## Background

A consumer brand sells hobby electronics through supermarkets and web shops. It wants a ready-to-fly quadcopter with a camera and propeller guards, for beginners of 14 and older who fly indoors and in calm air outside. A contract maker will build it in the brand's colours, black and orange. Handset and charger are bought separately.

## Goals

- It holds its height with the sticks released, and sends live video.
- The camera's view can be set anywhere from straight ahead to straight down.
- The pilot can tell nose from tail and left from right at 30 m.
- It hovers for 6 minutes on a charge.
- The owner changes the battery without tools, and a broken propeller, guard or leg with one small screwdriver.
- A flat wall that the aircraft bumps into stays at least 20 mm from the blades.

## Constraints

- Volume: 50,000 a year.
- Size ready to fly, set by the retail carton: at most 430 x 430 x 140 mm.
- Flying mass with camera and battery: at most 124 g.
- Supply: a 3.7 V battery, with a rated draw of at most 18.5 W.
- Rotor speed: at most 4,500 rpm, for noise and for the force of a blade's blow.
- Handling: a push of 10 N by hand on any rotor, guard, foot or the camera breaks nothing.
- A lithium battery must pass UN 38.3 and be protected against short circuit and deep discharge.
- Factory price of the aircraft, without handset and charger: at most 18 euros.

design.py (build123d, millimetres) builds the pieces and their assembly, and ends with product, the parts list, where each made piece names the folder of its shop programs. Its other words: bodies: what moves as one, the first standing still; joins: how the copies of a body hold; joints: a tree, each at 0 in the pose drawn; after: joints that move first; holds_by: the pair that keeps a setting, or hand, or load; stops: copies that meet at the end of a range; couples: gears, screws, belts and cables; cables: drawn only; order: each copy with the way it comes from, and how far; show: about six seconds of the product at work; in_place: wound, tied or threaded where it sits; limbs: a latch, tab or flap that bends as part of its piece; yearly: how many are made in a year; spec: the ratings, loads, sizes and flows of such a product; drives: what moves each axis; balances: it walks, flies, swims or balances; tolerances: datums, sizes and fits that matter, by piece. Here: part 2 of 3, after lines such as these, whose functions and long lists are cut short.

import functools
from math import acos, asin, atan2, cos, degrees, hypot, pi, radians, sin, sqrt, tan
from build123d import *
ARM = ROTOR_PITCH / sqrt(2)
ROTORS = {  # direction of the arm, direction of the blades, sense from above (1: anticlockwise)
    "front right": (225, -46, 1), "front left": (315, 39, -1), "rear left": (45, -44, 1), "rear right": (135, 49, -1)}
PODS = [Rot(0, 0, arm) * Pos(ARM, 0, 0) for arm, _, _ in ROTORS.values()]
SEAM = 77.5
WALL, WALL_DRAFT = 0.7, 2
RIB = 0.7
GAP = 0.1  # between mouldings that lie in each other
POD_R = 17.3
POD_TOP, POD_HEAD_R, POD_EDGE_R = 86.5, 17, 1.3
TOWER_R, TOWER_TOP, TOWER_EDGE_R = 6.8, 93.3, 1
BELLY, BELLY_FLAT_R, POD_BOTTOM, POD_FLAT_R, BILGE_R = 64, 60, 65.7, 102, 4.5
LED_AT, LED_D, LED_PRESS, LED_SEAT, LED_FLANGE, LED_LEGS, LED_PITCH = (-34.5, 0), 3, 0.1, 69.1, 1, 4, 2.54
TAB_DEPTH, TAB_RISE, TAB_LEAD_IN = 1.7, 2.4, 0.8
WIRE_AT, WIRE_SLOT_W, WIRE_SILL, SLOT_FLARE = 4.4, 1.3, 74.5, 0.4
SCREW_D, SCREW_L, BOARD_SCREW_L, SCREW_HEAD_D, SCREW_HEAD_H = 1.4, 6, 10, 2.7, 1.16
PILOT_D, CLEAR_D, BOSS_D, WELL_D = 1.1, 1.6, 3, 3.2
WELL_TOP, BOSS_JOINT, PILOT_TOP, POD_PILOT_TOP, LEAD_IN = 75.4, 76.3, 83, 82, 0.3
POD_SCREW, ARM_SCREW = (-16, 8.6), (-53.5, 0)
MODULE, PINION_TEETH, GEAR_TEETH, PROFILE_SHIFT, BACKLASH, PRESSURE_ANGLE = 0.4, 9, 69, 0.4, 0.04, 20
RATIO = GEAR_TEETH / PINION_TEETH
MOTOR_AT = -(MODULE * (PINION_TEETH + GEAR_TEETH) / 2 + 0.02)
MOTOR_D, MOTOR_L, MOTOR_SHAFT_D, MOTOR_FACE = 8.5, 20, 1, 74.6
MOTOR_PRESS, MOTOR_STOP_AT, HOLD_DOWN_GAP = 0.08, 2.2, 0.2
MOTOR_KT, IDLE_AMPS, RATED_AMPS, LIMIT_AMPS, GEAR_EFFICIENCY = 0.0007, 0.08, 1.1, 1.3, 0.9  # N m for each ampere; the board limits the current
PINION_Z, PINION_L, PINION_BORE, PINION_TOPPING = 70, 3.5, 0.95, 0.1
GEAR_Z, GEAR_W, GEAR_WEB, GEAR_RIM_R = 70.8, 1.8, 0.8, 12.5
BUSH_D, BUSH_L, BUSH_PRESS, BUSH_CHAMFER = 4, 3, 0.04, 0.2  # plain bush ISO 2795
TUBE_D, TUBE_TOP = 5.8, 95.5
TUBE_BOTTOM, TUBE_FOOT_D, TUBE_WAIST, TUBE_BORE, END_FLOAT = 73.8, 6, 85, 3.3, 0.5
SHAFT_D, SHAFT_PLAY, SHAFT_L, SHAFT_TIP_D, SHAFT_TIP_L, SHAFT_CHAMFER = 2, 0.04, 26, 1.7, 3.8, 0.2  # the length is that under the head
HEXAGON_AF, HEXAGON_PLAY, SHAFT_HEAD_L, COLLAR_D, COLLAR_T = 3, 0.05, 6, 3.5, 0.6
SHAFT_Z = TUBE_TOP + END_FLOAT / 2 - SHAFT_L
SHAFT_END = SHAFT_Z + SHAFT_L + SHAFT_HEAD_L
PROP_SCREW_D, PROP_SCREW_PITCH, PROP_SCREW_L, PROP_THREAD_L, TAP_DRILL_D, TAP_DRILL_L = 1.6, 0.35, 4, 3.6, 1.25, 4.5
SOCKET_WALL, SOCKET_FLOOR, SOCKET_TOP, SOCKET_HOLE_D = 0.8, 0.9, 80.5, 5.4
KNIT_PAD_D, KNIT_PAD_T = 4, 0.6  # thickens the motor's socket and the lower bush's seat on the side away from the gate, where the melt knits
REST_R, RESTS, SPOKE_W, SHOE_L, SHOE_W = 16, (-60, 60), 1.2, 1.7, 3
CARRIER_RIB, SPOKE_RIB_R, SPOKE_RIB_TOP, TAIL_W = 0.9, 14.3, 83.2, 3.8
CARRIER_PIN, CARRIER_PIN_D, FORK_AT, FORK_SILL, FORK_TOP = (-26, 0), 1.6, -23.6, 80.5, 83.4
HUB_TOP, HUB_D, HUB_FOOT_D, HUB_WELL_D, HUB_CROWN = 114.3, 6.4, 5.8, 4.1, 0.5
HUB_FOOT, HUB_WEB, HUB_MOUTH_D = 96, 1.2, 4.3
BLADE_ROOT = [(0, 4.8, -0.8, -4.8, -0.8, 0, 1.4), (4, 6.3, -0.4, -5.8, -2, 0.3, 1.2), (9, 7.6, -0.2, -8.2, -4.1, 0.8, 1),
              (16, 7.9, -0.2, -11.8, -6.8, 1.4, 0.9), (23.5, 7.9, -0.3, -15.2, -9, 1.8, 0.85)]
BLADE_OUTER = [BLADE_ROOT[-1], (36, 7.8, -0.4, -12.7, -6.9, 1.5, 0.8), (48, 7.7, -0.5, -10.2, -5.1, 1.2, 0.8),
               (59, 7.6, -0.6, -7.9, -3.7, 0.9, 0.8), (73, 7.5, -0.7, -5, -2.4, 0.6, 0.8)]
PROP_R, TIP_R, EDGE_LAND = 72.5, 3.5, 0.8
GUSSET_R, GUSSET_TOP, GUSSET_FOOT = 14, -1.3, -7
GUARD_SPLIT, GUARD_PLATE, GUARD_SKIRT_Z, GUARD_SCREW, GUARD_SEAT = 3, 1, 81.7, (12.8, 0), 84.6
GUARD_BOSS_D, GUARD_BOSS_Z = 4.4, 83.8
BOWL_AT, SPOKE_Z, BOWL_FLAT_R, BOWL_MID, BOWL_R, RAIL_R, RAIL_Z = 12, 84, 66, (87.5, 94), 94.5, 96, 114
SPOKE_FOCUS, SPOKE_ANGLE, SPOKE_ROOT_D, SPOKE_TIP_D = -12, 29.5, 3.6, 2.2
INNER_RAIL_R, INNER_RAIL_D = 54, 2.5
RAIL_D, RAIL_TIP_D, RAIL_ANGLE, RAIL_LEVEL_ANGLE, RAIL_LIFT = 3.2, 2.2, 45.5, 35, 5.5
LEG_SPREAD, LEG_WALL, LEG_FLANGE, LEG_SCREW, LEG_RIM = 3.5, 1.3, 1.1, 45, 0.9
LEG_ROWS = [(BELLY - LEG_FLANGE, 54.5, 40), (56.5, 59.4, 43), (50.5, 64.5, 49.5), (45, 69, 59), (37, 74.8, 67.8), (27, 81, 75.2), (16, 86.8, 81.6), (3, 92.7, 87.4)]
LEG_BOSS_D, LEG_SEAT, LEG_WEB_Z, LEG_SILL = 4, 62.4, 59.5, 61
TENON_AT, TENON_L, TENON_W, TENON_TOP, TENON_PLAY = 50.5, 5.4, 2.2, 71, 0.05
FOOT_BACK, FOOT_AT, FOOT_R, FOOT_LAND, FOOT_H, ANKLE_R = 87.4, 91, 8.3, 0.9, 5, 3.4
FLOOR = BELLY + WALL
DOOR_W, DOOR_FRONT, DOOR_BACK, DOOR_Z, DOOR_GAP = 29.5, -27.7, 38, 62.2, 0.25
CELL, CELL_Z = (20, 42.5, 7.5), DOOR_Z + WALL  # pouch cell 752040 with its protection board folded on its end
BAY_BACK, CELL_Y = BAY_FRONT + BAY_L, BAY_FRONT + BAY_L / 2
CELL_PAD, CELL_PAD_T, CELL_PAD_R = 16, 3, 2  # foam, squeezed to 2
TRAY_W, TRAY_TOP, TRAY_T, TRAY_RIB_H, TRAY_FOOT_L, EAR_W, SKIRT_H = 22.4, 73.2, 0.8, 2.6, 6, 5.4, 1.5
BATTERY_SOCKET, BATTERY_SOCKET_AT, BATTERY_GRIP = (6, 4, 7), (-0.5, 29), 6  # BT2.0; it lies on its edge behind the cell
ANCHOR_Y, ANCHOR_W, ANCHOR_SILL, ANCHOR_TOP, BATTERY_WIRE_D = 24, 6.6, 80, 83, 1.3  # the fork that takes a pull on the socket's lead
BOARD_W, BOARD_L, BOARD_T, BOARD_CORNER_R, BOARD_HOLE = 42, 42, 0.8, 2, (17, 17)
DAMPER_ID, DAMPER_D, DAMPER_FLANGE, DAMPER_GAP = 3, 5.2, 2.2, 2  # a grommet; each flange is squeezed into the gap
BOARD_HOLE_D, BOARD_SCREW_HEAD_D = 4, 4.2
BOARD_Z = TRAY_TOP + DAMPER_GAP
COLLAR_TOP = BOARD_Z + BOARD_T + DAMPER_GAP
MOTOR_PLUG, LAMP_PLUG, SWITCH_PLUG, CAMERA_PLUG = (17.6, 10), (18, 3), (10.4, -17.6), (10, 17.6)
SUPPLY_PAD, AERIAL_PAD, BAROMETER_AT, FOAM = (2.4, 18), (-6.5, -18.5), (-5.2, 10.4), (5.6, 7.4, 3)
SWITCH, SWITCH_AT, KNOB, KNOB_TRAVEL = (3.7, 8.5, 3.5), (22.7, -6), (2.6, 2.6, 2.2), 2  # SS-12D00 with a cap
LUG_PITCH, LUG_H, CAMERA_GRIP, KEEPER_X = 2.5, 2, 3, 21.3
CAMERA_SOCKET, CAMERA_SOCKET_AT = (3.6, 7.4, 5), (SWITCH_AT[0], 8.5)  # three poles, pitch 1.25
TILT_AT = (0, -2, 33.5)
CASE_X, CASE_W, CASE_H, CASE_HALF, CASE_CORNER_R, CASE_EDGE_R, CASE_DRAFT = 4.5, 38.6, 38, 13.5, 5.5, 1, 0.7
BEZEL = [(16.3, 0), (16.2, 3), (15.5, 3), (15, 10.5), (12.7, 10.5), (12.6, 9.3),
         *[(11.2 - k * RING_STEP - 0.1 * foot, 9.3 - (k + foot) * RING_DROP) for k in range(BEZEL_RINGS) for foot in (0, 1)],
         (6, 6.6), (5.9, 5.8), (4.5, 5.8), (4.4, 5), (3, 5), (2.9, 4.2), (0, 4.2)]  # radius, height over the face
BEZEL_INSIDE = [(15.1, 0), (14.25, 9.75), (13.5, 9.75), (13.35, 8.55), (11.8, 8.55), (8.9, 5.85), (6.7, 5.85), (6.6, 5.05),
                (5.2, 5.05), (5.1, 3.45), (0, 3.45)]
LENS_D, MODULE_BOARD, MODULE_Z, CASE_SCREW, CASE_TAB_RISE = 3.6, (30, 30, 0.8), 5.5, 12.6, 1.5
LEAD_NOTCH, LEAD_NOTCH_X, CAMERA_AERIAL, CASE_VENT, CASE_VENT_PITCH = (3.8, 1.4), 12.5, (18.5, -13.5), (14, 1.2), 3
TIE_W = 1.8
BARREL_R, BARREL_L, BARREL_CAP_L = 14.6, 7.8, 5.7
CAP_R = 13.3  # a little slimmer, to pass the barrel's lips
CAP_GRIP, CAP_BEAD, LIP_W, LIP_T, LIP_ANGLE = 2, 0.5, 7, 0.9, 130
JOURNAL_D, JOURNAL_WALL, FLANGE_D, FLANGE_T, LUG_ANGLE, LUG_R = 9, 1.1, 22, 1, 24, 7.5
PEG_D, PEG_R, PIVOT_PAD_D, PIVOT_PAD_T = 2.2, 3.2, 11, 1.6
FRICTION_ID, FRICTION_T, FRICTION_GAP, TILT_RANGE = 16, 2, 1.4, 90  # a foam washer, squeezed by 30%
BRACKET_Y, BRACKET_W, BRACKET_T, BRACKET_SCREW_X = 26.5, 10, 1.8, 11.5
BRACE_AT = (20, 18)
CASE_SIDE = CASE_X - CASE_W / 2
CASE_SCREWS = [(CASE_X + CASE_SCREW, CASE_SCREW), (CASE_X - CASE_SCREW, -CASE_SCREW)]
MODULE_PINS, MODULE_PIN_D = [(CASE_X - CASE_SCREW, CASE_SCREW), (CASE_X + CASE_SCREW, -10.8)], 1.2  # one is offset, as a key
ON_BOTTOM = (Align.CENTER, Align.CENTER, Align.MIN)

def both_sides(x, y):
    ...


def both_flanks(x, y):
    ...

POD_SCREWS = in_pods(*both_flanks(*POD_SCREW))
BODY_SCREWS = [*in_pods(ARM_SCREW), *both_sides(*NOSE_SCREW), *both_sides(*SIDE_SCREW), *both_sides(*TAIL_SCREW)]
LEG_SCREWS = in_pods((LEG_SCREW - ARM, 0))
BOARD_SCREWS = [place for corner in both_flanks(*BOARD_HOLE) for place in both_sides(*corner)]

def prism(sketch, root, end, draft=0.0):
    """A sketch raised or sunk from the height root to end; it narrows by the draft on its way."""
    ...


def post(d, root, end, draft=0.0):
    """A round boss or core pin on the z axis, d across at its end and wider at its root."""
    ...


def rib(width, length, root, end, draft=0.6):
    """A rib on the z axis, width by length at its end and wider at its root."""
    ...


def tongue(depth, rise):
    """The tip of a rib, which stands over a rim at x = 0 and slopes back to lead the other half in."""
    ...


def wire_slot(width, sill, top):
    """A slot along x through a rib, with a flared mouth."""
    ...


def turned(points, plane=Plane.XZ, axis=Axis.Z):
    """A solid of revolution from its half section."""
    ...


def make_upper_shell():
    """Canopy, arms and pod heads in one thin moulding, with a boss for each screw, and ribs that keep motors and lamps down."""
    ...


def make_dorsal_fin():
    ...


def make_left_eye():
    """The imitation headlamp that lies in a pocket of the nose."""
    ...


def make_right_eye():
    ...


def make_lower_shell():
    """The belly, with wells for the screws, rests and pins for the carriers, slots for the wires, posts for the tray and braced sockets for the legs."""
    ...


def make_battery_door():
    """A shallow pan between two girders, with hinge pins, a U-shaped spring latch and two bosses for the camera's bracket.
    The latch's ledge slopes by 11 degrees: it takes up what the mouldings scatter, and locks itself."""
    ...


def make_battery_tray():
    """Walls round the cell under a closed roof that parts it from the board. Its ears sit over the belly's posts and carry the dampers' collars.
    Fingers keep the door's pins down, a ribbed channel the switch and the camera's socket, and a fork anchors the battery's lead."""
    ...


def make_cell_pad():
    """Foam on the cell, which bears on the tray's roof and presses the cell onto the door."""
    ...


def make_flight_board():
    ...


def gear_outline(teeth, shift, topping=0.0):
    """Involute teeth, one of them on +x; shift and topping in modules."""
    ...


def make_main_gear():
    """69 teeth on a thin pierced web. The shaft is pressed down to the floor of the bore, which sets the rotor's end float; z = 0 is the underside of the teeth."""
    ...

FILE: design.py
@functools.cache
def make_pinion():
    """It is pressed on until it is flush with the end of the motor's shaft."""
    with BuildPart() as part:
        extrude(gear_outline(PINION_TEETH, PROFILE_SHIFT, PINION_TOPPING), PINION_L)
        Hole(PINION_BORE / 2)
        add(post(PINION_BORE, PINION_L, PINION_L - LEAD_IN, 30), mode=Mode.SUBTRACT)
    return part.part


def hexagon(across_flats, root, end):
    with BuildSketch() as section:
        RegularPolygon(across_flats / 2, 6, major_radius=False)
    return prism(section.sketch, root, end)


def shaft_profile(journal_d):
    """The shaft's half section from its tip to its head: radius, height."""
    tip, journal, collar, end = SHAFT_TIP_D / 2, journal_d / 2, COLLAR_D / 2, SHAFT_L + SHAFT_HEAD_L
    return [(0, 0), (tip - SHAFT_CHAMFER, 0), (tip, 2 * SHAFT_CHAMFER), (tip, SHAFT_TIP_L), (journal, SHAFT_TIP_L + END_FLOAT / 2), (journal, SHAFT_L - SHAFT_CHAMFER),
            (journal + SHAFT_CHAMFER / 2, SHAFT_L), (collar, SHAFT_L), (collar, end - 2 * SHAFT_CHAMFER), (HEXAGON_AF / 2 - SHAFT_CHAMFER, end), (0, end)]


@functools.cache
def make_rotor_shaft():
    """A headed pin: a knurled tip for the gear, a journal, a collar that rests on the upper bush, and a tapped hexagon for the propeller."""
    end, flats = SHAFT_L + SHAFT_HEAD_L, SHAFT_L + COLLAR_T
    thread, drilled = end - PROP_THREAD_L, end - TAP_DRILL_L
    with BuildPart() as part:
        add(turned(shaft_profile(SHAFT_D - SHAFT_PLAY)))
        add(post(2 * COLLAR_D, flats, end) - hexagon(HEXAGON_AF, flats, end), mode=Mode.SUBTRACT)
        add(turned([(0, end), (PROP_SCREW_D / 2, end), (PROP_SCREW_D / 2, thread), (TAP_DRILL_D / 2, thread), (TAP_DRILL_D / 2, drilled),
                    (0, drilled - TAP_DRILL_D / 2 / tan(radians(59)))]), mode=Mode.SUBTRACT)
    return part.part


@functools.cache
def make_carrier():
    """The shaft's tube and the motor's socket on three spokes. Deep ribs lead a push on the rotor to the pod's rests;
    the tail sits on the pod's pin, and its fork holds the motor's wires. z = 0 is the underside of the spokes."""
    at, seat = lambda z: z - BOSS_JOINT, BUSH_D - BUSH_PRESS
    spoke_rib = rib(SPOKE_RIB_R, CARRIER_RIB, at(SEAM), at(SPOKE_RIB_TOP)).moved(Pos(SPOKE_RIB_R / 2, 0)) & turned([(0, at(SEAM)), (SPOKE_RIB_R, at(SEAM)), (0, at(SPOKE_RIB_TOP))])
    with BuildPart() as part:
        with BuildSketch():
            with PolarLocations(REST_R / 2, 3, RESTS[1]):
                Rectangle(REST_R, SPOKE_W)
            with Locations(*[Rot(0, 0, angle) * Pos(REST_R - SHOE_L / 2, 0) for angle in RESTS]):
                RectangleRounded(SHOE_L, SHOE_W, 0.5)
            with Locations((POD_SCREW[0], 0)):
                SlotCenterToCenter(2 * POD_SCREW[1], BOSS_D + 1, rotation=90)
            with Locations(((MOTOR_AT + CARRIER_PIN[0]) / 2, 0)):
                SlotCenterToCenter(MOTOR_AT - CARRIER_PIN[0], TAIL_W)
        extrude(amount=at(SEAM))
        add([post(TUBE_D, 0, at(TUBE_TOP), 0.6), post(TUBE_FOOT_D, 0, at(TUBE_BOTTOM), 2)])
        chamfer(part.edges().sort_by(Axis.Z)[-1], LEAD_IN)
        with PolarLocations(0, 3, RESTS[1]):
            add(spoke_rib)
        with Locations((FORK_AT, 0)):
            add(rib(CARRIER_RIB, TAIL_W - 2 * GAP, at(SEAM), at(FORK_TOP)) - wire_slot(WIRE_SLOT_W + GAP, at(FORK_SILL), at(FORK_TOP)))
        for skin, top, bottom in ((MOTOR_AT + MOTOR_D / 2 + SOCKET_WALL, SOCKET_TOP, MOTOR_FACE - SOCKET_FLOOR), (TUBE_FOOT_D / 2, SEAM, TUBE_BOTTOM)):
            with Locations((skin + KNIT_PAD_T - KNIT_PAD_D / 2, 0)):
                add([post(KNIT_PAD_D, 0, at(top), 1), post(KNIT_PAD_D, 0, at(bottom), 1)])
        with Locations((MOTOR_AT, 0)):
            add([post(MOTOR_D + 2 * SOCKET_WALL, 0, at(SOCKET_TOP), 0.5), post(MOTOR_D + 2 * SOCKET_WALL, 0, at(MOTOR_FACE) - SOCKET_FLOOR, 1)])
            add([post(MOTOR_D - MOTOR_PRESS, at(SOCKET_TOP), at(MOTOR_FACE)), post(SOCKET_HOLE_D, 0, at(MOTOR_FACE) - SOCKET_FLOOR),
                 post(MOTOR_D - MOTOR_PRESS, at(SOCKET_TOP), at(SOCKET_TOP) - 0.6, 25)], mode=Mode.SUBTRACT)
        for end, inward in ((at(TUBE_BOTTOM), 1), (at(TUBE_TOP), -1)):
            add([post(TUBE_BORE, end, at(TUBE_WAIST), 0.6), post(seat, end, end + inward * BUSH_L), post(seat, end, end + inward * 0.4, 20)], mode=Mode.SUBTRACT)
        with Locations(*both_flanks(*POD_SCREW)):
            Hole(CLEAR_D / 2)
        with Locations(CARRIER_PIN):
            Hole(CARRIER_PIN_D / 2 + GAP)
    return part.part


# ---------------------------------------------------------------- camera

def case_half(side, inset):
    """The box of the front (1) or the back (-1) half."""
    with BuildSketch() as outline:
        with Locations((CASE_X, 0)):
            RectangleRounded(CASE_W - 2 * inset, CASE_H - 2 * inset, CASE_CORNER_R - inset)
    with BuildPart() as part:
        add(prism(outline.sketch, 0, side * (CASE_HALF - inset), CASE_DRAFT))
        fillet(part.faces().sort_by(Axis.Z, reverse=side < 0)[-1].edges(), CASE_EDGE_R - inset)
    return part.part


def sector(radius, middle, angle):
    with BuildSketch() as slice_:
        with BuildLine():
            arc = CenterArc((0, 0), radius, middle - angle / 2, angle)
            Polyline(arc @ 1, (0, 0), arc @ 0)
        make_face()
    return slice_.sketch


def pivot_hole():
    """The bearing in the case's side, with the notches in which the two stop lugs swing."""
    with BuildPart() as part:
        with BuildSketch(Plane.YZ.offset(CASE_SIDE - 1)):
            Circle(JOURNAL_D / 2 + GAP)
            with PolarLocations(0, 2):
                add(sector(LUG_R + 2 * GAP, 0, TILT_RANGE + LUG_ANGLE))
        extrude(amount=1.5 + WALL)
    return part.part


def front_room():
    return case_half(1, WALL) + turned([(0, -WALL), (BEZEL_INSIDE[0][0], -WALL), *BEZEL_INSIDE[1:]]).moved(Pos(CASE_X, 0, CASE_HALF))


def lead_notch():
    return rib(LEAD_NOTCH[0], 3, 0, LEAD_NOTCH[1], 3).moved(Pos(LEAD_NOTCH_X, CASE_H / 2))


@functools.cache
def make_camera_front():
    """The square face with its stepped bezel, posts and pins for the module, and ribs that locate the back."""
    with BuildPart() as part:
        add([case_half(1, 0), turned([(0, 0), *BEZEL]).moved(Pos(CASE_X, 0, CASE_HALF))])
        add(front_room(), mode=Mode.SUBTRACT)
        with Locations(*CASE_SCREWS):
            add(post(BOSS_D, CASE_HALF - WALL, MODULE_Z + MODULE_BOARD[2], 0.6))
            add(post(PILOT_D, MODULE_Z, CASE_HALF - 1), mode=Mode.SUBTRACT)
        with Locations(*MODULE_PINS):
            add([post(MODULE_PIN_D + 0.6, CASE_HALF - WALL, MODULE_Z + MODULE_BOARD[2], 0.6), post(MODULE_PIN_D - 0.4, MODULE_Z + MODULE_BOARD[2], MODULE_Z - 0.8, 8)])
        for place in [Pos(CASE_X + x, y * (CASE_H / 2 - WALL)) * Rot(0, 0, 90 * y) for x in (-5, 5) for y in (1, -1)] + [Pos(CASE_X + CASE_W / 2 - WALL, 0)]:
            with Locations(place):
                add([rib(1.9, RIB, CASE_HALF - WALL, 0).moved(Pos(-0.75, 0)), tongue(TAB_DEPTH, CASE_TAB_RISE).mirror(Plane.XY)])
        with Locations((CASE_X, 0, CASE_HALF)):
            Cylinder(LENS_D / 2, 6, align=ON_BOTTOM, mode=Mode.SUBTRACT)
        add([pivot_hole(), lead_notch()], mode=Mode.SUBTRACT)
    return part.part


def back_openings():
    with BuildPart() as part:
        with Locations(*CASE_SCREWS):
            add([post(WELL_D, -CASE_HALF - 1, MODULE_Z - 1, 0.6), post(CLEAR_D, MODULE_Z - 1, MODULE_Z)])
        with BuildSketch(Plane.XY.offset(-CASE_HALF - 1)):
            with Locations((CASE_X, 0)):
                with GridLocations(0, CASE_VENT_PITCH, 1, 5):
                    SlotOverall(*CASE_VENT)
            with Locations(CAMERA_AERIAL):
                Circle(0.6)
        extrude(amount=1.5 + WALL)
    return part.part


@functools.cache
def make_camera_back():
    """The vented back, with two wells that ribs tie to its walls."""
    with BuildPart() as room:
        add(case_half(-1, WALL))
        for (x, y), outward in zip(CASE_SCREWS, (0, 180)):
            with Locations((x, y)):
                with PolarLocations(4, 2, outward, 180):
                    add(rib(8, RIB, -CASE_HALF, -CASE_TAB_RISE - 0.5), mode=Mode.SUBTRACT)
    with BuildPart() as part:
        add(case_half(-1, 0))
        add(room.part, mode=Mode.SUBTRACT)
        with Locations(*CASE_SCREWS):
            add(post(WELL_D + 2 * WALL, WALL - CASE_HALF, MODULE_Z, 0.6))
        add([back_openings(), pivot_hole()], mode=Mode.SUBTRACT)
    return part.part


@functools.cache
def make_pivot_hub():
    """The journal on which the camera tilts, with two stop lugs and the flange that presses the friction washer; z = 0 bears on the bracket."""
    flange = WALL + FRICTION_GAP
    with BuildPart() as part:
        add([post(JOURNAL_D, flange, 0), post(FRICTION_ID - 2 * GAP, flange, flange - 0.4), post(FLANGE_D, flange, flange + FLANGE_T)])
        with PolarLocations(0, 2):
            add([prism(sector(LUG_R, 90 + TILT_RANGE / 2, LUG_ANGLE), flange, GAP), post(PEG_D, 0, GAP - PIVOT_PAD_T).moved(Pos(PEG_R, 0))])
        add(post(JOURNAL_D - 2 * JOURNAL_WALL, flange + FLANGE_T, JOURNAL_WALL, 1), mode=Mode.SUBTRACT)
        add(post(BOSS_D, JOURNAL_WALL, SCREW_L - PIVOT_PAD_T + 0.4, 1))
        add(post(PILOT_D, 0, SCREW_L), mode=Mode.SUBTRACT)
    return part.part


def make_friction_washer():
    with BuildPart() as part:
        Cylinder(FLANGE_D / 2, FRICTION_T, align=ON_BOTTOM)
        Hole(FRICTION_ID / 2)
    return part.part


def bracket_arm():
    """The outline of the arm from the barrel to the foot, and the foot's height, seen along the tilt axis."""
    back, top = BRACKET_Y - TILT_AT[1], DOOR_Z - TILT_AT[2]
    return [(-7, 6), (6, -6), (back + BRACKET_W / 2, top - 4), (back + BRACKET_W / 2, top), (back - BRACKET_W / 2 - 4, top)], back, top


def foot_thickness(z):
    """The bracket's foot thins toward its tip, for draft."""
    return BRACKET_T - z * tan(radians(0.7))


def bracket_pocket():
    corners, _, top = bracket_arm()
    with BuildSketch() as pocket:
        Polygon(*corners, align=None)
        offset(amount=-WALL - 0.15)
        Circle(BARREL_R - 0.1, mode=Mode.SUBTRACT)
        split(bisect_by=Plane.XZ.offset(foot_thickness(0) - top))
    return prism(pocket.sketch, 0, WALL + 0.3 - BARREL_L, 1)


def arm_braces():
    """Two ribs that cross in the hollow arm, against twist."""
    with BuildPart() as part:
        with Locations(BRACE_AT):
            with PolarLocations(0, 2, 0, 180):
                add(rib(2 * BARREL_R, RIB + 0.1, -BARREL_L, 0))
    return part.part


def lip_windows():
    """The room under the two lips that hold the barrel's cap, open through the floor."""
    with BuildPart() as part:
        with PolarLocations(BARREL_R - 1, 2, LIP_ANGLE):
            add(rib(3, LIP_W + 0.4, 0, LIP_T - BARREL_L, 3))
        add(post(2 * (BARREL_R - WALL), 0, LIP_T - BARREL_L, 0.8), mode=Mode.INTERSECT)
    return part.part


def barrel_lips():
    inner, outer = CAP_R + GAP / 2, BARREL_R - WALL / 2
    with BuildPart() as part:
        add(turned([(inner, LIP_T), (outer, LIP_T), (outer, 0), (inner + CAP_BEAD - GAP, 0), (inner, LIP_T - 0.4)]))
        Box(2 * BARREL_R, LIP_W, 2 * LIP_T, rotation=(0, 0, LIP_ANGLE), mode=Mode.INTERSECT)
    return part.part.moved(Pos(0, 0, -BARREL_L))


@functools.cache
def make_camera_bracket():
    """The ribbed barrel beside the camera, a hollow, braced arm, and a ribbed foot that is screwed under the door. x runs to the tail, y up, z along the tilt axis."""
    corners, back, top = bracket_arm()
    length = BRACKET_SCREW_X + 3 - CASE_SIDE
    with BuildPart() as part:
        add(post(2 * BARREL_R, 0, -BARREL_L, 0.8))
        with BuildSketch(mode=Mode.PRIVATE) as arm:
            Polygon(*corners, align=None)
        add(prism(arm.sketch, 0, 0.3 - BARREL_L, 1))
        add([post(2 * (BARREL_R - WALL) - 0.2, -BARREL_L, -WALL, 0.8), bracket_pocket() - arm_braces()], mode=Mode.SUBTRACT)
        with PolarLocations(0, 2, LIP_ANGLE + 45, 180):
            add(rib(2 * BARREL_R - WALL - 0.4, RIB, -WALL / 2, CAP_GRIP - BARREL_L))
        add([post(PIVOT_PAD_D, -WALL / 2, CAP_GRIP + 0.3 - BARREL_L, 1), barrel_lips()])
        add([post(PIVOT_PAD_D - 2 * RIB - 0.2, -BARREL_L, -PIVOT_PAD_T, 1), lip_windows()], mode=Mode.SUBTRACT)
        with BuildSketch():
            with Locations((back, top)):
                Rectangle(BRACKET_W, foot_thickness(0), align=(Align.CENTER, Align.MAX))
        with BuildSketch(Plane.XY.offset(length)):
            with Locations((back, top)):
                Rectangle(BRACKET_W - 2, foot_thickness(length), align=(Align.CENTER, Align.MAX))
        loft()
        for side in (1, -1):
            for z, width, depth in ((0.5 - BARREL_L, RIB + 0.3, 4), (0, RIB + 0.1, 3.8), (length / 2, RIB, foot_thickness(length / 2) + 0.1)):
                with BuildSketch(Plane.XY.offset(z)):
                    with Locations((back + side * (BRACKET_W / 2 - 1.2), top - 0.3)):
                        Rectangle(width, depth - 0.3, align=(Align.CENTER, Align.MAX))
            loft(ruled=True)
        with Locations(*[Pos(back, top, x - CASE_SIDE) * Rot(90, 0, 0) for x in (-BRACKET_SCREW_X, BRACKET_SCREW_X)]):
            Cylinder(CLEAR_D / 2, 2 * BRACKET_T + 1, mode=Mode.SUBTRACT)
        add([post(CLEAR_D, 1, -2), *[post(PEG_D + GAP, 1, -2).moved(Pos(*place)) for place in both_sides(PEG_R, 0)]], mode=Mode.SUBTRACT)
    return part.part


@functools.cache
def make_barrel_cap():
    """Its bead snaps behind the barrel's lips, over the pivot's screw; z = 0 is the barrel's mouth."""
    bead, taper = -LIP_T - GAP, 0.2
    with BuildPart() as part:
        add([post(2 * CAP_R - taper, bead, BARREL_CAP_L, 0.8), post(2 * (CAP_R + CAP_BEAD), bead, -CAP_GRIP)])
        fillet(part.edges().sort_by(Axis.Z)[-1], 1)
        chamfer(part.edges().sort_by(Axis.Z)[0], CAP_BEAD)
        add(post(2 * (CAP_R - WALL) - taper - 0.05, -CAP_GRIP, BARREL_CAP_L - WALL, 0.8), mode=Mode.SUBTRACT)
    return part.part


# ---------------------------------------------------------------- guard, leg, propeller

def bowl_line():
    """The section of the bowl on which a guard's rods lie: radius, height."""
    with BuildLine() as line:
        Line((0, SPOKE_Z), (BOWL_FLAT_R, SPOKE_Z))
        Spline((BOWL_FLAT_R, SPOKE_Z), BOWL_MID, (BOWL_R, RAIL_Z), tangents=((1, 0), (0.15, 1)))
    return line.line


def rod(points, diameters):
    """A round rod that tapers along a curve through points."""
    path = Edge.make_spline(points, parameters=list(range(len(points))))
    with BuildPart() as part:
        for point, d in zip(points, diameters):
            way = path.tangent_at(point)
            with BuildSketch(Plane(point, x_dir=way.cross(way.cross(Vector(0, 0, 1))), z_dir=way)):
                Circle(d / 2)
        loft()
    return part.part


def spoke_points(angle):
    way, focus = Vector(1, 0).rotate(Axis.Z, angle), Vector(SPOKE_FOCUS - BOWL_AT, 0)
    reach = lambda centre, r: sqrt(centre.dot(way) ** 2 - centre.length ** 2 + r * r) - centre.dot(way)
    root = focus + way * reach(Vector(SPOKE_FOCUS, 0), POD_R - 1.5)
    line = Wire(bowl_line().edges())
    start = root.length / line.length
    spots = [line @ (start + (1 - start) * k / 16) for k in range(17)]
    return [focus + way * reach(focus, spot.X) + Vector(BOWL_AT, 0, spot.Y) for spot in spots]

def rail_height(angle):
    """The outer rail lies level, and its tips curl up."""
    return RAIL_Z + RAIL_LIFT * max(0, (abs(angle) - RAIL_LEVEL_ANGLE) / (RAIL_ANGLE - RAIL_LEVEL_ANGLE)) ** 2.5


@functools.cache
def make_guard():
    """Three upswept spokes and two rails on a cap that covers the outer half of the pod."""
    seat_r, plate_z = POD_HEAD_R - GUARD_PLATE + 0.05 + GAP, POD_TOP - GUARD_PLATE
    angles = [RAIL_ANGLE * k / 20 for k in range(-20, 21)]
    rail = [Vector(RAIL_R, 0, rail_height(angle)).rotate(Axis.Z, angle) + Vector(BOWL_AT, 0) for angle in angles]
    with BuildPart() as part:
        add(post(2 * POD_R, GUARD_SKIRT_Z, POD_TOP, 1))
        fillet(part.edges().sort_by(Axis.Z)[-1], 0.9)
        split(bisect_by=Plane.YZ.offset(GUARD_SPLIT))
        for angle in (-SPOKE_ANGLE, 0, SPOKE_ANGLE):
            points = spoke_points(angle)
            add(rod(points, [SPOKE_ROOT_D + (SPOKE_TIP_D - SPOKE_ROOT_D) * k / (len(points) - 1) for k in range(len(points))]))
            with Locations(points[-1]):
                Sphere(SPOKE_TIP_D / 2 + 0.1)
        add(post(2 * seat_r, GUARD_SKIRT_Z - 1, plate_z, 1), mode=Mode.SUBTRACT)
        add(post(2 * (TOWER_R + 0.4), plate_z - 1, POD_TOP + 1), mode=Mode.SUBTRACT)
        with Locations(GUARD_SCREW):
            add(post(GUARD_BOSS_D, plate_z, GUARD_BOSS_Z))
            add([post(SCREW_HEAD_D + 0.3, POD_TOP, GUARD_SEAT), post(CLEAR_D, POD_TOP, GUARD_BOSS_Z)], mode=Mode.SUBTRACT)
        add(rod(rail, [RAIL_D - (RAIL_D - RAIL_TIP_D) * (angle / RAIL_ANGLE) ** 4 for angle in angles]))
        with Locations(rail[0], rail[-1]):
            Sphere(RAIL_TIP_D / 2 + 0.1)
        way = Vector(1, 0).rotate(Axis.Z, SPOKE_ANGLE)
        half = SPOKE_ANGLE + degrees(asin((BOWL_AT - SPOKE_FOCUS) * way.Y / INNER_RAIL_R))
        axis = Axis((BOWL_AT, 0, 0), (0, 0, 1))
        with BuildSketch(Plane.XZ, mode=Mode.PRIVATE) as section:
            with Locations((BOWL_AT + INNER_RAIL_R, SPOKE_Z)):
                Circle(INNER_RAIL_D / 2)
        revolve(section.sketch.face().rotate(axis, -half), axis, 2 * half)
    return part.part


def parabola(back, spread, depth):
    """The section of a leg: its apex at back, open toward the body."""
    half = sqrt(spread * depth)
    with BuildSketch() as section:
        with BuildLine():
            Bezier((back - depth, -half), (back + depth, 0), (back - depth, half))
            Line((back - depth, half), (back - depth, -half))
        make_face()
    return section.sketch


def leg_front():
    """All that lies on the body's side of a leg's two edges."""
    with BuildPart() as part:
        with BuildSketch(Plane.XZ):
            with BuildLine():
                edge = Spline(*[(front, z) for z, _, front in LEG_ROWS[1:]], tangents=((0.6, -1), (0.3, -1)))
                Polyline(edge @ 1, (FOOT_BACK, -20), (0, -20), (0, LEG_ROWS[0][0]), (LEG_ROWS[0][2], LEG_ROWS[0][0]), edge @ 0)
            make_face()
        extrude(amount=30, both=True)
    return part.part


def leg_channel(inset):
    """The leg's back, or the hollow in it, which runs out above the ankle."""
    with BuildPart() as part:
        for z, back, _ in LEG_ROWS:
            solid_ankle = inset * 4 * max(0, 1 - z / 27) ** 2
            loft_section = parabola(back - inset - solid_ankle, LEG_SPREAD - inset * 0.55, 18)
            add(loft_section.moved(Pos(0, 0, z)))
        loft()
    return part.part


def leg_flange(more=0.0):
    (_, back, front), *_ = LEG_ROWS
    return parabola(back - 0.2 + more, LEG_SPREAD - 0.1 + 1.05 * more, back - 0.4 - front + 2 * more)


@functools.cache
def make_leg():
    """A channel that curves out from a ribbed flange under the belly to a flared foot; its tenon takes the moment of a landing off the screw."""
    (_, back, front), *_ = LEG_ROWS
    with BuildPart() as hollow:
        add(leg_channel(LEG_WALL))
        with Locations((LEG_SCREW, 0)):
            add(post(LEG_BOSS_D, BELLY, LEG_SEAT, 3), mode=Mode.SUBTRACT)
        with Locations((back, 0)):
            add(rib(2 * (back - LEG_SCREW - WELL_D / 2 - GAP), LEG_FLANGE, BELLY, LEG_WEB_Z), mode=Mode.SUBTRACT)
        with Locations((front, 0)):
            add(rib(2 * LEG_WALL + 1, 2 * LEG_SCREW, BELLY, LEG_SILL, 2), mode=Mode.SUBTRACT)
    with BuildPart() as part:
        add(leg_channel(0))
        add(hollow.part, mode=Mode.SUBTRACT)
        add(prism(leg_flange(), BELLY, BELLY - LEG_FLANGE))
        with Locations((TENON_AT, 0)):
            add(rib(TENON_L, TENON_W, BELLY, TENON_TOP, 1))
        chamfer(part.edges().group_by(Axis.Z)[-1], LEAD_IN)
        with Locations((FOOT_AT, 0)):
            add(turned([(0, 0), (FOOT_R, 0), (FOOT_R - 0.1, FOOT_LAND), (ANKLE_R + 1, FOOT_H - 1.4), (ANKLE_R - 2, FOOT_H), (0, FOOT_H)]))
        add(leg_front(), mode=Mode.SUBTRACT)
        with Locations((LEG_SCREW, 0)):
            add(post(CLEAR_D, BELLY, BELLY - 2 * LEG_FLANGE), mode=Mode.SUBTRACT)
    return part.part


def camber_line(row, hand, side=0):
    """Five points across a blade, from the leading edge: on its middle line, or its upper (1) or lower (-1) face."""
    r, lead_y, lead_z, trail_y, trail_z, camber, thickness = row
    slant = lambda t: hypot(1, (lead_z - trail_z - 4 * camber * (1 - 2 * t)) / (lead_y - trail_y))
    return [Vector(r, hand * (lead_y + (trail_y - lead_y) * t),
                   lead_z + (trail_z - lead_z) * t + 4 * t * (1 - t) * camber + side * slant(t) * (EDGE_LAND + (thickness - EDGE_LAND) * sqrt(4 * t * (1 - t))) / 2)
            for t in (0, 0.25, 0.5, 0.75, 1)]


def blade(hand):
    with BuildPart() as part:
        for rows in (BLADE_ROOT, BLADE_OUTER):
            sections = []
            for row in rows:
                upper, lower = camber_line(row, hand, 1), camber_line(row, hand, -1)
                sections.append(Face(Wire([Edge.make_spline(upper, parameters=[0, 1, 2, 3, 4]), Edge.make_line(upper[-1], lower[-1]),
                                           Edge.make_spline(lower[::-1], parameters=[0, 1, 2, 3, 4]), Edge.make_line(lower[0], upper[0])])))
            loft(sections)
        _, lead_y, _, trail_y, *_ = BLADE_OUTER[-1]
        with BuildSketch(Plane.XY.offset(-15)) as plan:
            Polygon((-1, 20 * hand), (-1, -24 * hand), (PROP_R - 25, -24 * hand), (PROP_R, (trail_y + 2) * hand), (PROP_R, (lead_y - 2.5) * hand),
                    (PROP_R - 15, 20 * hand), align=None)
            fillet(plan.vertices().group_by(Axis.X)[-1], TIP_R)
        extrude(amount=20, dir=(0, 0, 1), mode=Mode.INTERSECT)
    return part.part


@functools.cache
def propeller(hand):
    """Two cambered, twisted blades on a hub that sits on the shaft's hexagon; the origin is the top of the hub."""
    foot, shaft_end = HUB_FOOT - HUB_TOP, SHAFT_END - HUB_TOP
    with BuildPart() as part:
        with PolarLocations(0, 2):
            add(blade(hand))
        add(Solid.make_cone(HUB_FOOT_D / 2, HUB_D / 2, -foot - 0.8, Plane.XY.offset(foot)))
        add(post(HUB_D + 0.4, -0.7, HUB_CROWN, 10))
        add(rib(2 * GUSSET_R, RIB, GUSSET_TOP, GUSSET_FOOT, 1.5) & turned([(0, GUSSET_TOP), (GUSSET_R, GUSSET_TOP), (0, GUSSET_FOOT)]))
        add(post(HUB_WELL_D, 2, shaft_end + HUB_WEB, 0.6), mode=Mode.SUBTRACT)
        add(post(PROP_SCREW_D + 0.2, 0, foot), mode=Mode.SUBTRACT)
        add([hexagon(HEXAGON_AF + HEXAGON_PLAY, foot, shaft_end), turned([(0, foot), (HUB_MOUTH_D / 2, foot), (0, foot + HUB_MOUTH_D)])], mode=Mode.SUBTRACT)
    return part.part


def make_propeller_ccw():
    return propeller(1)


def make_propeller_cw():
    return propeller(-1)


# ---------------------------------------------------------------- bought parts

def pan_head_screw(d, length, head_d, head_h, tip_d, tip_l):
    with BuildPart() as part:
        add(turned([(0, -length), (tip_d / 2, -length), (d / 2, tip_l - length), (d / 2, 0), (head_d / 2, 0), (head_d / 2, 0.55 * head_h),
                    (0.34 * head_d, head_h), (0, head_h)]))
        with Locations((0, 0, head_h)):
            for angle in (0, 90):
                Box(0.55 * head_d, 0.35, 1.2 * head_h, rotation=(0, 0, angle), mode=Mode.SUBTRACT)
    return part.part


def make_screw(length=SCREW_L):
    return pan_head_screw(SCREW_D, length, SCREW_HEAD_D, SCREW_HEAD_H, 0.3, 1.1)


def make_board_screw():
    """The same thread under a washer head."""
    with BuildPart() as part:
        add(make_screw(BOARD_SCREW_L))
        Cylinder(BOARD_SCREW_HEAD_D / 2, 0.4, align=ON_BOTTOM)
    return part.part


def make_propeller_screw():
    return pan_head_screw(PROP_SCREW_D, PROP_SCREW_L, 3.2, 1.3, 1.2, 0.2)


def make_motor():
    """The can of a coreless 8520 motor; z = 0 is its face, and the shaft points down."""
    with BuildPart() as part:
        Cylinder(MOTOR_D / 2, MOTOR_L, align=ON_BOTTOM)
        chamfer(part.edges().filter_by(GeomType.CIRCLE), 0.3)
        Cylinder(MOTOR_SHAFT_D / 2 + 0.02, MOTOR_L - 3, align=ON_BOTTOM, mode=Mode.SUBTRACT)
    return part.part


def make_motor_rotor():
    with BuildPart() as part:
        add(post(MOTOR_SHAFT_D, MOTOR_L - 3.05, PINION_Z - MOTOR_FACE))
        chamfer(part.edges().sort_by(Axis.Z)[0], 0.1)
    return part.part


def make_bush():
    with BuildPart() as part:
        Cylinder(BUSH_D / 2, BUSH_L, align=ON_BOTTOM)
        Hole(SHAFT_D / 2)
        chamfer(part.edges().filter_by(GeomType.CIRCLE), BUSH_CHAMFER)
    return part.part


def make_lamp():
    """A leaded 3 mm LED."""
    with BuildPart() as part:
        Cylinder(LED_D / 2, 5.2, align=ON_BOTTOM)
        fillet(part.edges().sort_by(Axis.Z)[-1], LED_D / 2 - 0.1)
        Cylinder(LED_D / 2 + 0.4, LED_FLANGE, align=ON_BOTTOM)
        with GridLocations(LED_PITCH, 0, 2, 1):
            Box(0.5, 0.5, LED_LEGS, align=(Align.CENTER, Align.CENTER, Align.MAX))
    return part.part


def make_damper():
    """A soft grommet whose waist sits in the board's hole; z = 0 is the board's underside."""
    bore, waist, flange, tip = DAMPER_ID / 2, BOARD_HOLE_D / 2, DAMPER_D / 2, BOARD_SCREW_HEAD_D / 2
    return turned([(bore, -DAMPER_FLANGE), (tip, -DAMPER_FLANGE), (flange, 0), (waist, 0), (waist, BOARD_T), (flange, BOARD_T),
                   (tip, BOARD_T + DAMPER_FLANGE), (bore, BOARD_T + DAMPER_FLANGE)])


def make_battery():
    with BuildPart() as part:
        Box(*CELL, align=ON_BOTTOM)
        fillet(part.edges().filter_by(Axis.Y), 2)
    return part.part


def socket(size, depth):
    """The housing of a plug's socket, open below, with a slot for the plug's key."""
    width, length, _ = size
    with BuildPart() as part:
        Box(*size, align=ON_BOTTOM)
        Box(width - 1.2, length - 1.2, depth, align=ON_BOTTOM, mode=Mode.SUBTRACT)
        with Locations((width / 2 - 0.6, 0)):
            Box(0.6, 1.2, depth, align=ON_BOTTOM, mode=Mode.SUBTRACT)
    return part.part


def plug(size, depth, grip):
    """What goes into such a socket by depth, and stands out of it by grip."""
    width, length, _ = size
    with BuildPart() as part:
        Box(width - 1.18, length - 1.18, depth, align=ON_BOTTOM)
        with Locations((width / 2 - 0.6, 0)):
            Box(0.5, 1, depth, align=ON_BOTTOM)
        Box(width - 0.6, length - 1.18, grip, align=(Align.CENTER, Align.CENTER, Align.MAX))
    return part.part


def make_switch():
    """A miniature slide switch with three lugs; z = 0 is the face from which the knob stands out."""
    with BuildPart() as part:
        Box(*SWITCH, align=ON_BOTTOM)
        Box(KNOB[0] + 0.1, KNOB[1] + KNOB_TRAVEL, 2, align=ON_BOTTOM, mode=Mode.SUBTRACT)
        with Locations((0, 0, SWITCH[2])):
            with GridLocations(0, LUG_PITCH, 1, 3):
                Box(0.8, 0.4, LUG_H, align=ON_BOTTOM)
    return part.part


def make_switch_knob():
    with BuildPart() as part:
        with Locations((0, 0, -KNOB[2])):
            Box(KNOB[0], KNOB[1], KNOB[2] + 1.95, align=ON_BOTTOM)
            with GridLocations(0, 0.8, 1, 3):
                Box(KNOB[0], 0.3, 0.25, align=ON_BOTTOM, mode=Mode.SUBTRACT)
    return part.part


def make_foam():
    """A dry strip that arches over the barometer. Only its two ends are glued down, so the sensor's port breathes through it."""
    with BuildPart() as part:
        Box(*FOAM, align=ON_BOTTOM)
        Box(FOAM[0], 3.8, 1.3, align=ON_BOTTOM, mode=Mode.SUBTRACT)
    return part.part


def cable_tie(width, height):
    """A tie drawn tight round a flat bundle of wires along y, too large for the notch that the bundle passes."""
    with BuildPart() as part:
        Box(width + 1.4, TIE_W, height + 1.2)
        Box(width, TIE_W, height, mode=Mode.SUBTRACT)
    return part.part


def make_camera_module():
    """The bought board with image sensor and Wi-Fi radio, in the camera's frame."""
    with BuildPart() as part:
        with Locations((CASE_X, 0, MODULE_Z)):
            Box(*MODULE_BOARD, align=ON_BOTTOM)
            with Locations((-3, 3)):
                Box(12, 12, 1.6, align=(Align.CENTER, Align.CENTER, Align.MAX))
        with Locations(*CASE_SCREWS):
            Hole(CLEAR_D / 2)
        with Locations(*MODULE_PINS):
            Hole(MODULE_PIN_D / 2 + GAP)
    return part.part


def make_camera_lens():
    with BuildPart() as part:
        with Locations((CASE_X, 0, MODULE_Z + MODULE_BOARD[2])):
            Box(8, 8, 4, align=ON_BOTTOM)
        with Locations((CASE_X, 0)):
            add([post(6.5, MODULE_Z + 2, CASE_HALF + BEZEL_INSIDE[-1][1] - 0.3), post(LENS_D - 0.3, CASE_HALF, CASE_HALF + BEZEL[-1][1])])
    return part.part


# ---------------------------------------------------------------- assembly

FLIP = Rot(180, 0, 0)
SHAFTS = [Pos(pod.position) * Rot(0, 0, blades) for pod, (_, blades, _) in zip(PODS, ROTORS.values())]
CAMERA = Pos(*TILT_AT) * Rot(90, 0, 0)
PIVOT = Pos(CASE_SIDE, *TILT_AT[1:]) * Plane.YZ.location
BATTERY_JOINT = Pos(*BATTERY_SOCKET_AT, CELL_Z + BATTERY_SOCKET[0] / 2) * Rot(0, 90, 0)
ANCHOR_Z = ANCHOR_SILL + BATTERY_WIRE_D / 2 + GAP
LAMP = Pos(*LED_AT, LED_SEAT + LED_FLANGE) * Rot(0, 0, 90) * FLIP

if __name__ == "__main__":
    screw, propeller_screw, lamp = make_screw(), make_propeller_screw(), make_lamp()
    motor, motor_rotor, bush, damper = make_motor(), make_motor_rotor(), make_bush(), make_damper()
    assembly = Compound(children=[
        Location() * make_lower_shell(),  # Lower shell-1
        Location() * make_upper_shell(),  # Upper shell-1
        Location() * make_dorsal_fin(),  # Dorsal fin-1
        Location() * make_left_eye(),  # Left eye-1
        Location() * make_right_eye(),  # Right eye-1
        *[Pos(x, y, WELL_TOP) * FLIP * screw for x, y in POD_SCREWS + BODY_SCREWS],  # Shell screw
        *[pod * Pos(0, 0, BOSS_JOINT) * make_carrier() for pod in PODS],  # Carrier
        *[pod * Pos(0, 0, z) * bush for z in (TUBE_BOTTOM, TUBE_TOP - BUSH_L) for pod in PODS],  # Bush
        *[pod * Pos(MOTOR_AT, 0, MOTOR_FACE) * motor for pod in PODS[::2]],  # Motor A
        *[pod * Pos(MOTOR_AT, 0, MOTOR_FACE) * motor_rotor for pod in PODS[::2]],  # Motor rotor A
        *[pod * Pos(MOTOR_AT, 0, MOTOR_FACE) * motor for pod in PODS[1::2]],  # Motor B
        *[pod * Pos(MOTOR_AT, 0, MOTOR_FACE) * motor_rotor for pod in PODS[1::2]],  # Motor rotor B
        *[pod * Pos(MOTOR_AT, 0, PINION_Z) * make_pinion() for pod in PODS],  # Pinion
        *[pod * Pos(0, 0, GEAR_Z) * make_main_gear() for pod in PODS],  # Main gear
        *[shaft * Pos(0, 0, SHAFT_Z) * make_rotor_shaft() for shaft in SHAFTS],  # Rotor shaft
        SHAFTS[0] * Pos(0, 0, HUB_TOP) * make_propeller_ccw(),  # Front right propeller-1
        SHAFTS[1] * Pos(0, 0, HUB_TOP) * make_propeller_cw(),  # Front left propeller-1
        SHAFTS[2] * Pos(0, 0, HUB_TOP) * make_propeller_ccw(),  # Rear left propeller-1
        SHAFTS[3] * Pos(0, 0, HUB_TOP) * make_propeller_cw(),  # Rear right propeller-1
        *[shaft * Pos(0, 0, SHAFT_END + HUB_WEB) * propeller_screw for shaft in SHAFTS],  # Hub screw, thread lock
        *[pod * make_guard() for pod in PODS],  # Guard
        *[pod * Pos(*GUARD_SCREW, GUARD_SEAT) * screw for pod in PODS],  # Guard screw
        *[pod * Pos(-ARM, 0) * make_leg() for pod in PODS],  # Leg
        *[Pos(x, y, LEG_SEAT) * FLIP * screw for x, y in LEG_SCREWS],  # Leg screw
        *[pod * LAMP * lamp for pod in (PODS[0], PODS[3])],  # Red lamp
        *[pod * LAMP * lamp for pod in (PODS[1], PODS[2])],  # Blue lamp
        Location() * make_battery_door(),  # Battery door-1
        Location() * make_battery_tray(),  # Battery tray-1
        Pos(0, CELL_Y, CELL_Z) * make_battery(),  # Battery-1
        BATTERY_JOINT * socket(BATTERY_SOCKET, 4),  # Battery socket-1
        BATTERY_JOINT * plug(BATTERY_SOCKET, 4, BATTERY_GRIP),  # Battery plug-1
        Pos(0, ANCHOR_Y - (TRAY_T + TIE_W) / 2 - GAP, ANCHOR_Z) * cable_tie(2 * BATTERY_WIRE_D, BATTERY_WIRE_D),  # Supply tie-1
        *[Pos(x, y, BOARD_Z) * damper for x, y in BOARD_SCREWS],  # Damper
        Pos(0, 0, BOARD_Z) * make_flight_board(),  # Flight board-1
        Pos(*BAROMETER_AT, BOARD_Z + BOARD_T) * make_foam(),  # Barometer foam-1
        Pos(0, CELL_Y, (CELL_Z + CELL[2] + TRAY_TOP - TRAY_T - CELL_PAD_T) / 2) * make_cell_pad(),  # Cell pad-1
        *[Pos(x, y, COLLAR_TOP) * make_board_screw() for x, y in BOARD_SCREWS],  # Board screw
        Pos(*SWITCH_AT, FLOOR) * make_switch(),  # Power switch-1
        Pos(SWITCH_AT[0], SWITCH_AT[1] - KNOB_TRAVEL / 2, FLOOR) * make_switch_knob(),  # Switch knob-1
        Pos(*CAMERA_SOCKET_AT, FLOOR) * socket(CAMERA_SOCKET, 3),  # Camera socket-1
        Pos(*CAMERA_SOCKET_AT, FLOOR) * plug(CAMERA_SOCKET, 3, CAMERA_GRIP),  # Camera plug-1
        PIVOT * make_camera_bracket(),  # Camera bracket-1
        *[Pos(x, BRACKET_Y, DOOR_Z - foot_thickness(x - CASE_SIDE)) * FLIP * screw for x in (-BRACKET_SCREW_X, BRACKET_SCREW_X)],  # Bracket screw
        PIVOT * make_pivot_hub(),  # Pivot hub-1
        PIVOT * Pos(0, 0, WALL + (FRICTION_GAP - FRICTION_T) / 2) * make_friction_washer(),  # Friction washer-1
        PIVOT * Pos(0, 0, -PIVOT_PAD_T) * FLIP * screw,  # Pivot screw-1
        PIVOT * Pos(0, 0, -BARREL_L) * FLIP * make_barrel_cap(),  # Barrel cap-1
        CAMERA * make_camera_front(),  # Camera front-1
        CAMERA * make_camera_back(),  # Camera back-1
        CAMERA * make_camera_module(),  # Camera module-1
        CAMERA * make_camera_lens(),  # Camera lens-1
        CAMERA * Pos(LEAD_NOTCH_X, CASE_H / 2 - WALL - 1, LEAD_NOTCH[1] / 2) * cable_tie(3.2, 1),  # Lead tie-1
        *[CAMERA * Pos(x, y, MODULE_Z - 1) * FLIP * screw for x, y in CASE_SCREWS],  # Case screw
    ])


# ---------------------------------------------------------------- wiring

UP, DOWN = (0, 0, 1), (0, 0, -1)
BOARD_TOP = BOARD_Z + BOARD_T


def spot(body, point, way, frame=Location()):
    """A point of a cable and its direction, given in a frame."""
    place = (frame * Pos(*point)).position
    return [body, [round(v, 2) for v in place], [round(v, 3) for v in ((frame * Pos(*point) * Pos(*way)).position - place).normalized()]]


def wire(d, colour, *through):
    return {"d": d, "finish": f"{colour} plastic", "through": list(through)}


def arm_wires(pod, flank, sense):
    """The motor's pair and the lamp's pair of one arm; pole 1 is plus. The motor's pair passes the carrier's fork, and all four the slot beside the arm's screw."""
    sx, sy = (1 if v > 0 else -1 for v in tuple(pod.position)[:2])
    top, inward, wires = MOTOR_FACE + MOTOR_L, (-1, 0, 0), []
    for pole, motor_colour, lamp_colour in zip((1, -1), ("white", "black") if sense > 0 else ("red", "blue"), ("red", "black")):
        motor_y, lamp_y, slot_z = sy * (MOTOR_PLUG[1] + pole), sy * LAMP_PLUG[1] - sx * pole * 0.62, WIRE_SILL + 0.85 + pole * 0.4
        wires.append(wire(
            0.7, motor_colour,
            spot("frame", (MOTOR_AT - 0.4, pole * 0.9, top), UP, pod), spot("frame", (MOTOR_AT - 2.8, pole * 0.9, top + 2.4), inward, pod),
            spot("frame", (MOTOR_AT - 5.2, pole * 0.9, top), DOWN, pod), spot("frame", (MOTOR_AT - 5.2, pole * 0.4, 84.6), DOWN, pod),
            spot("frame", (FORK_AT, pole * 0.35, FORK_SILL + 1.2), (-1, 0, -0.1), pod), spot("frame", (LED_AT[0], flank * 2.4, 80 + pole * 0.4), (-1, flank * 0.15, -0.2), pod),
            spot("frame", (ARM_SCREW[0], flank * (WIRE_AT - 0.3), slot_z), inward, pod), spot("frame", (-84, flank * 3.4 + pole * 0.4, 82), (-1, 0, 0.4), pod),
            spot("frame", (sx * (MOTOR_PLUG[0] + 3), motor_y + sy * 3, BOARD_TOP + 12.5), (-sx, -sy, 0)),
            spot("frame", (sx * MOTOR_PLUG[0], motor_y, BOARD_TOP + 8), DOWN), spot("frame", (sx * MOTOR_PLUG[0], motor_y, BOARD_TOP), DOWN)))
        wires.append(wire(
            0.6, lamp_colour,
            spot("frame", (LED_AT[0], pole * LED_PITCH / 2, LED_SEAT + LED_FLANGE + LED_LEGS), UP, pod),
            spot("frame", (LED_AT[0] - 4, pole * LED_PITCH / 2, 77.2), inward, pod), spot("frame", (ARM_SCREW[0] + 5, flank * (WIRE_AT + 0.35), slot_z), inward, pod),
            spot("frame", (ARM_SCREW[0], flank * (WIRE_AT + 0.35), slot_z), inward, pod), spot("frame", (-84, flank * 7 + pole * 0.4, 79.5), (-1, flank * 0.3, 0.2), pod),
            spot("frame", (sx * (LAMP_PLUG[0] + 3.5), lamp_y + sy * 1.5, BOARD_TOP + 9.5), (-sx, -sy * 0.6, 0)),
            spot("frame", (sx * LAMP_PLUG[0], lamp_y, BOARD_TOP + 6), DOWN), spot("frame", (sx * LAMP_PLUG[0], lamp_y, BOARD_TOP), DOWN)))
    return wires


def battery_wires(pole, colour):
    """The cell's lead and the socket's. Their slack lies in two loops under the canopy, and lets the connector come well out of the bay, to be parted with both hands."""
    y, z, side = BATTERY_SOCKET_AT[1], CELL_Z + BATTERY_SOCKET[0] / 2, pole * (BATTERY_WIRE_D + GAP) / 2
    return [wire(BATTERY_WIRE_D, colour,
                 spot("frame", (4 - side, CELL_Y + CELL[1] / 2, z), (0, 1, 0)), spot("frame", (2 - side, 26, 71), (-0.4, 0, 1)), spot("frame", (-5.5, 27.6, 77 - side), (-1, 0.2, 0)),
                 spot("frame", (-11.3 + side, y, 71.5), DOWN), spot("frame", (0, 0, -BATTERY_GRIP), UP, BATTERY_JOINT * Pos(-pole, 0))),
            wire(BATTERY_WIRE_D, colour,
                 spot("frame", (0, 0, BATTERY_SOCKET[2]), UP, BATTERY_JOINT * Pos(-pole, 0)), spot("frame", (11.3 - side, y, 71.5), UP),
                 spot("frame", (11 - side, 32, 83), (-0.1, 0.4, 1)), spot("frame", (5.5, 36, 88.5 + side), (-1, 0, 0)), spot("frame", (-side, 31, 83), (0, -1, -0.9)),
                 spot("frame", (-side, ANCHOR_Y + 1, ANCHOR_Z), (0, -1, 0)), spot("frame", (-side, ANCHOR_Y - 1.8, ANCHOR_Z), (0, -1, 0)),
                 spot("frame", (-pole * SUPPLY_PAD[0], SUPPLY_PAD[1], BOARD_TOP), DOWN))]


def hop(d, colour, start, end, crest):
    """A wire that rises from a terminal and comes down on the board."""
    a, b = Vector(*start), Vector(*end, BOARD_TOP)
    across = Vector(b.X - a.X, b.Y - a.Y)
    rise = min(across.length / 2, 5)
    return wire(d, colour, spot("frame", a, UP), spot("frame", (a.X, a.Y, crest - rise), UP), spot("frame", ((a.X + b.X) / 2, (a.Y + b.Y) / 2, crest), across),
                spot("frame", (b.X, b.Y, crest - rise), DOWN), spot("frame", b, DOWN))


def centre_wires():
    wires = []
    for pole, colour in ((1, "red"), (-1, "black")):
        wires += [*battery_wires(pole, colour),
                  hop(0.8, "red", (SWITCH_AT[0], SWITCH_AT[1] + (pole + 1) * LUG_PITCH / 2, FLOOR + SWITCH[2] + LUG_H), (SWITCH_PLUG[0] + pole / 2, SWITCH_PLUG[1]), 89 + pole / 2)]
    # The camera's lead has a spare loop over the case, which it needs with the camera tilted down and the door open
    for k, colour in zip((-1, 0, 1), ("red", "black", "blue")):
        x, y = CAMERA_SOCKET_AT[0], CAMERA_SOCKET_AT[1] + 1.25 * k
        wires += [hop(0.8, colour, (x, y, FLOOR + CAMERA_SOCKET[2]), (CAMERA_PLUG[0] + k, CAMERA_PLUG[1]), 90 + 0.8 * k),
                  wire(1, colour, spot("camera", (LEAD_NOTCH_X + 1.1 * k, 11, MODULE_Z), DOWN, CAMERA),
                       spot("camera", (LEAD_NOTCH_X + 1.1 * k, CASE_H / 2 - 2.5, LEAD_NOTCH[1] / 2), (0, 1, 0), CAMERA),
                       spot("camera", (LEAD_NOTCH_X + 1.1 * k, CASE_H / 2 + 0.6, LEAD_NOTCH[1] / 2), (0, 1, 0), CAMERA),
                       spot("camera", (7.5 + 0.5 * k, 1, 57.2 + 0.9 * k), (-1, 0.2, 0)), spot("camera", (2, -4, 57.5 + 1.1 * k), (0, -1, 0)),
                       spot("camera", (8, -9.5, 57.5 + 1.1 * k), (1, 0, 0)), spot("camera", (23, -8.5 + k, 57), (1, 0, -0.1)), spot("frame", (43 + k, 1, 50.5), (0.15, 1, 0)),
                       spot("frame", (30, y, 54), (-1, 0.1, 0.45)), spot("frame", (x, y, FLOOR - CAMERA_GRIP), UP))]
    return [*wires,
            wire(0.5, "grey", spot("camera", (*CAMERA_AERIAL, MODULE_Z), DOWN, CAMERA), spot("camera", (*CAMERA_AERIAL, -CASE_HALF - 0.5), DOWN, CAMERA),
                 spot("camera", (25, 15, 16.5), (1, 0, -0.5)), spot("camera", (41, 14, 8.5), (1, 0, -0.5))),
            wire(0.6, "grey", spot("frame", (*AERIAL_PAD, BOARD_TOP), UP), spot("frame", (AERIAL_PAD[0], AERIAL_PAD[1] - 4, BOARD_TOP + 4), (0, -1, 0)),
                 spot("frame", (AERIAL_PAD[0], AERIAL_PAD[1] - 28, BOARD_TOP + 4), (0, -1, 0)))]


# ---------------------------------------------------------------- product

def copies(name, count):
    return [f"{name}-{k}" for k in range(1, count + 1)]


def made(folder, material, finish, **more):
    return {"folder": folder, "material": material, "finish": finish, **more}


def put(names, way, travel):
    return {"put": [names] if isinstance(names, str) else names, "from": list(way), "travel": travel}


def drive_steps(k):
    """A carrier with its bushes, shaft, gear and motor, built aside."""
    return {"group": f"drive {k}", "steps": [
        {"put": [f"Carrier-{k}"]}, put(f"Bush-{k}", DOWN, 8), put(f"Bush-{k + 4}", UP, 8), put(f"Rotor shaft-{k}", UP, 35), put(f"Main gear-{k}", DOWN, 10),
        {"group": f"motor {k}", "steps": [{"put": list(motor_of(k))}, put(f"Pinion-{k}", DOWN, 8)]}, put(f"@motor {k}", UP, 30)]}


def motor_of(k):
    """The can and the rotor of a drive's motor: hand A turns the anticlockwise propellers, hand B the clockwise ones."""
    return [f"{part} {'A' if k % 2 else 'B'}-{(k + 1) // 2}" for part in ("Motor", "Motor rotor")]


def rotor_torque(amps):
    return round(MOTOR_KT * (amps - IDLE_AMPS) * RATIO * GEAR_EFFICIENCY, 4)


BLACK, ORANGE = "#26262a plastic", "#ff8c14 plastic"

MOTORS = {hand: f"coreless brushed DC motor 8520, 3.7 V, 5 W, 50000 rpm unloaded, {sense}, PH plug with plus on pin 1"
          for hand, sense in (("A", "anticlockwise, white and black leads"), ("B", "clockwise, red and blue leads"))}
CAMERA_UNIT = "Wi-Fi camera module 640 x 480 with lens, 3.7 V 0.7 W"
SLIDE_SWITCH = "slide switch SS-12D00 with ribbed cap, 0.5 A"
TAPPING = {"bought": f"TAPPING {SCREW_D}x{SCREW_L}", "finish": "blackened steel"}
HUB_SCREW = "Hub screw, thread lock"
NUMBERED = list(enumerate(ROTORS, 1))
PROPELLERS = [f"{name.capitalize()} propeller-1" for name in ROTORS]
BACK, SIDE = (0, 1, 0), (-1, 0, 0)

product = {
    "name": "Toy camera quadcopter with propeller guards",
    "yearly": 50000,
    "pieces": {
        "Lower shell": made("lower_shell", "PP", BLACK),
        "Upper shell": made("upper_shell", "PP", BLACK),
        "Dorsal fin": made("dorsal_fin", "PP", ORANGE, set=True),
        "Left eye": made("left_eye", "PP", ORANGE),
        "Right eye": made("right_eye", "PP", ORANGE),
        "Carrier": made("carrier", "PP-GF30", BLACK),
        "Pinion": made("pinion", "PA6", "#e8dcb4 plastic"),
        "Main gear": made("main_gear", "acetal (POM)", "white plastic"),
        "Rotor shaft": made("rotor_shaft", "stainless steel 304", "stainless steel",
                            threads=[{"male": False, "d": PROP_SCREW_D, "pitch": PROP_SCREW_PITCH, "from": [0, 0, SHAFT_END - SHAFT_Z], "to": [0, 0, SHAFT_END - SHAFT_Z - PROP_THREAD_L]}]),
        "Front right propeller": made("propeller_ccw", "PP", ORANGE),
        "Front left propeller": made("propeller_cw", "PP", ORANGE),
        "Rear left propeller": made("propeller_ccw", "PP", BLACK),
        "Rear right propeller": made("propeller_cw", "PP", BLACK),
        "Guard": made("guard", "PP", BLACK),
        "Leg": made("leg", "PP", BLACK),
        "Battery door": made("battery_door", "PP", BLACK),
        "Battery tray": made("battery_tray", "PP", BLACK),
        "Flight board": made("flight_board", "FR4", "green"),
        "Camera bracket": made("camera_bracket", "PA6", BLACK),
        "Pivot hub": made("pivot_hub", "acetal (POM)", "white plastic"),
        # Foam and dampers are drawn at their free size, into what squeezes them
        "Friction washer": made("friction_washer", "foam", "black foam"),
        "Cell pad": made("cell_pad", "foam", "dark grey foam"),
        "Barrel cap": made("barrel_cap", "PP", BLACK),
        "Camera front": made("camera_front", "PP", BLACK),
        "Camera back": made("camera_back", "PP", BLACK),
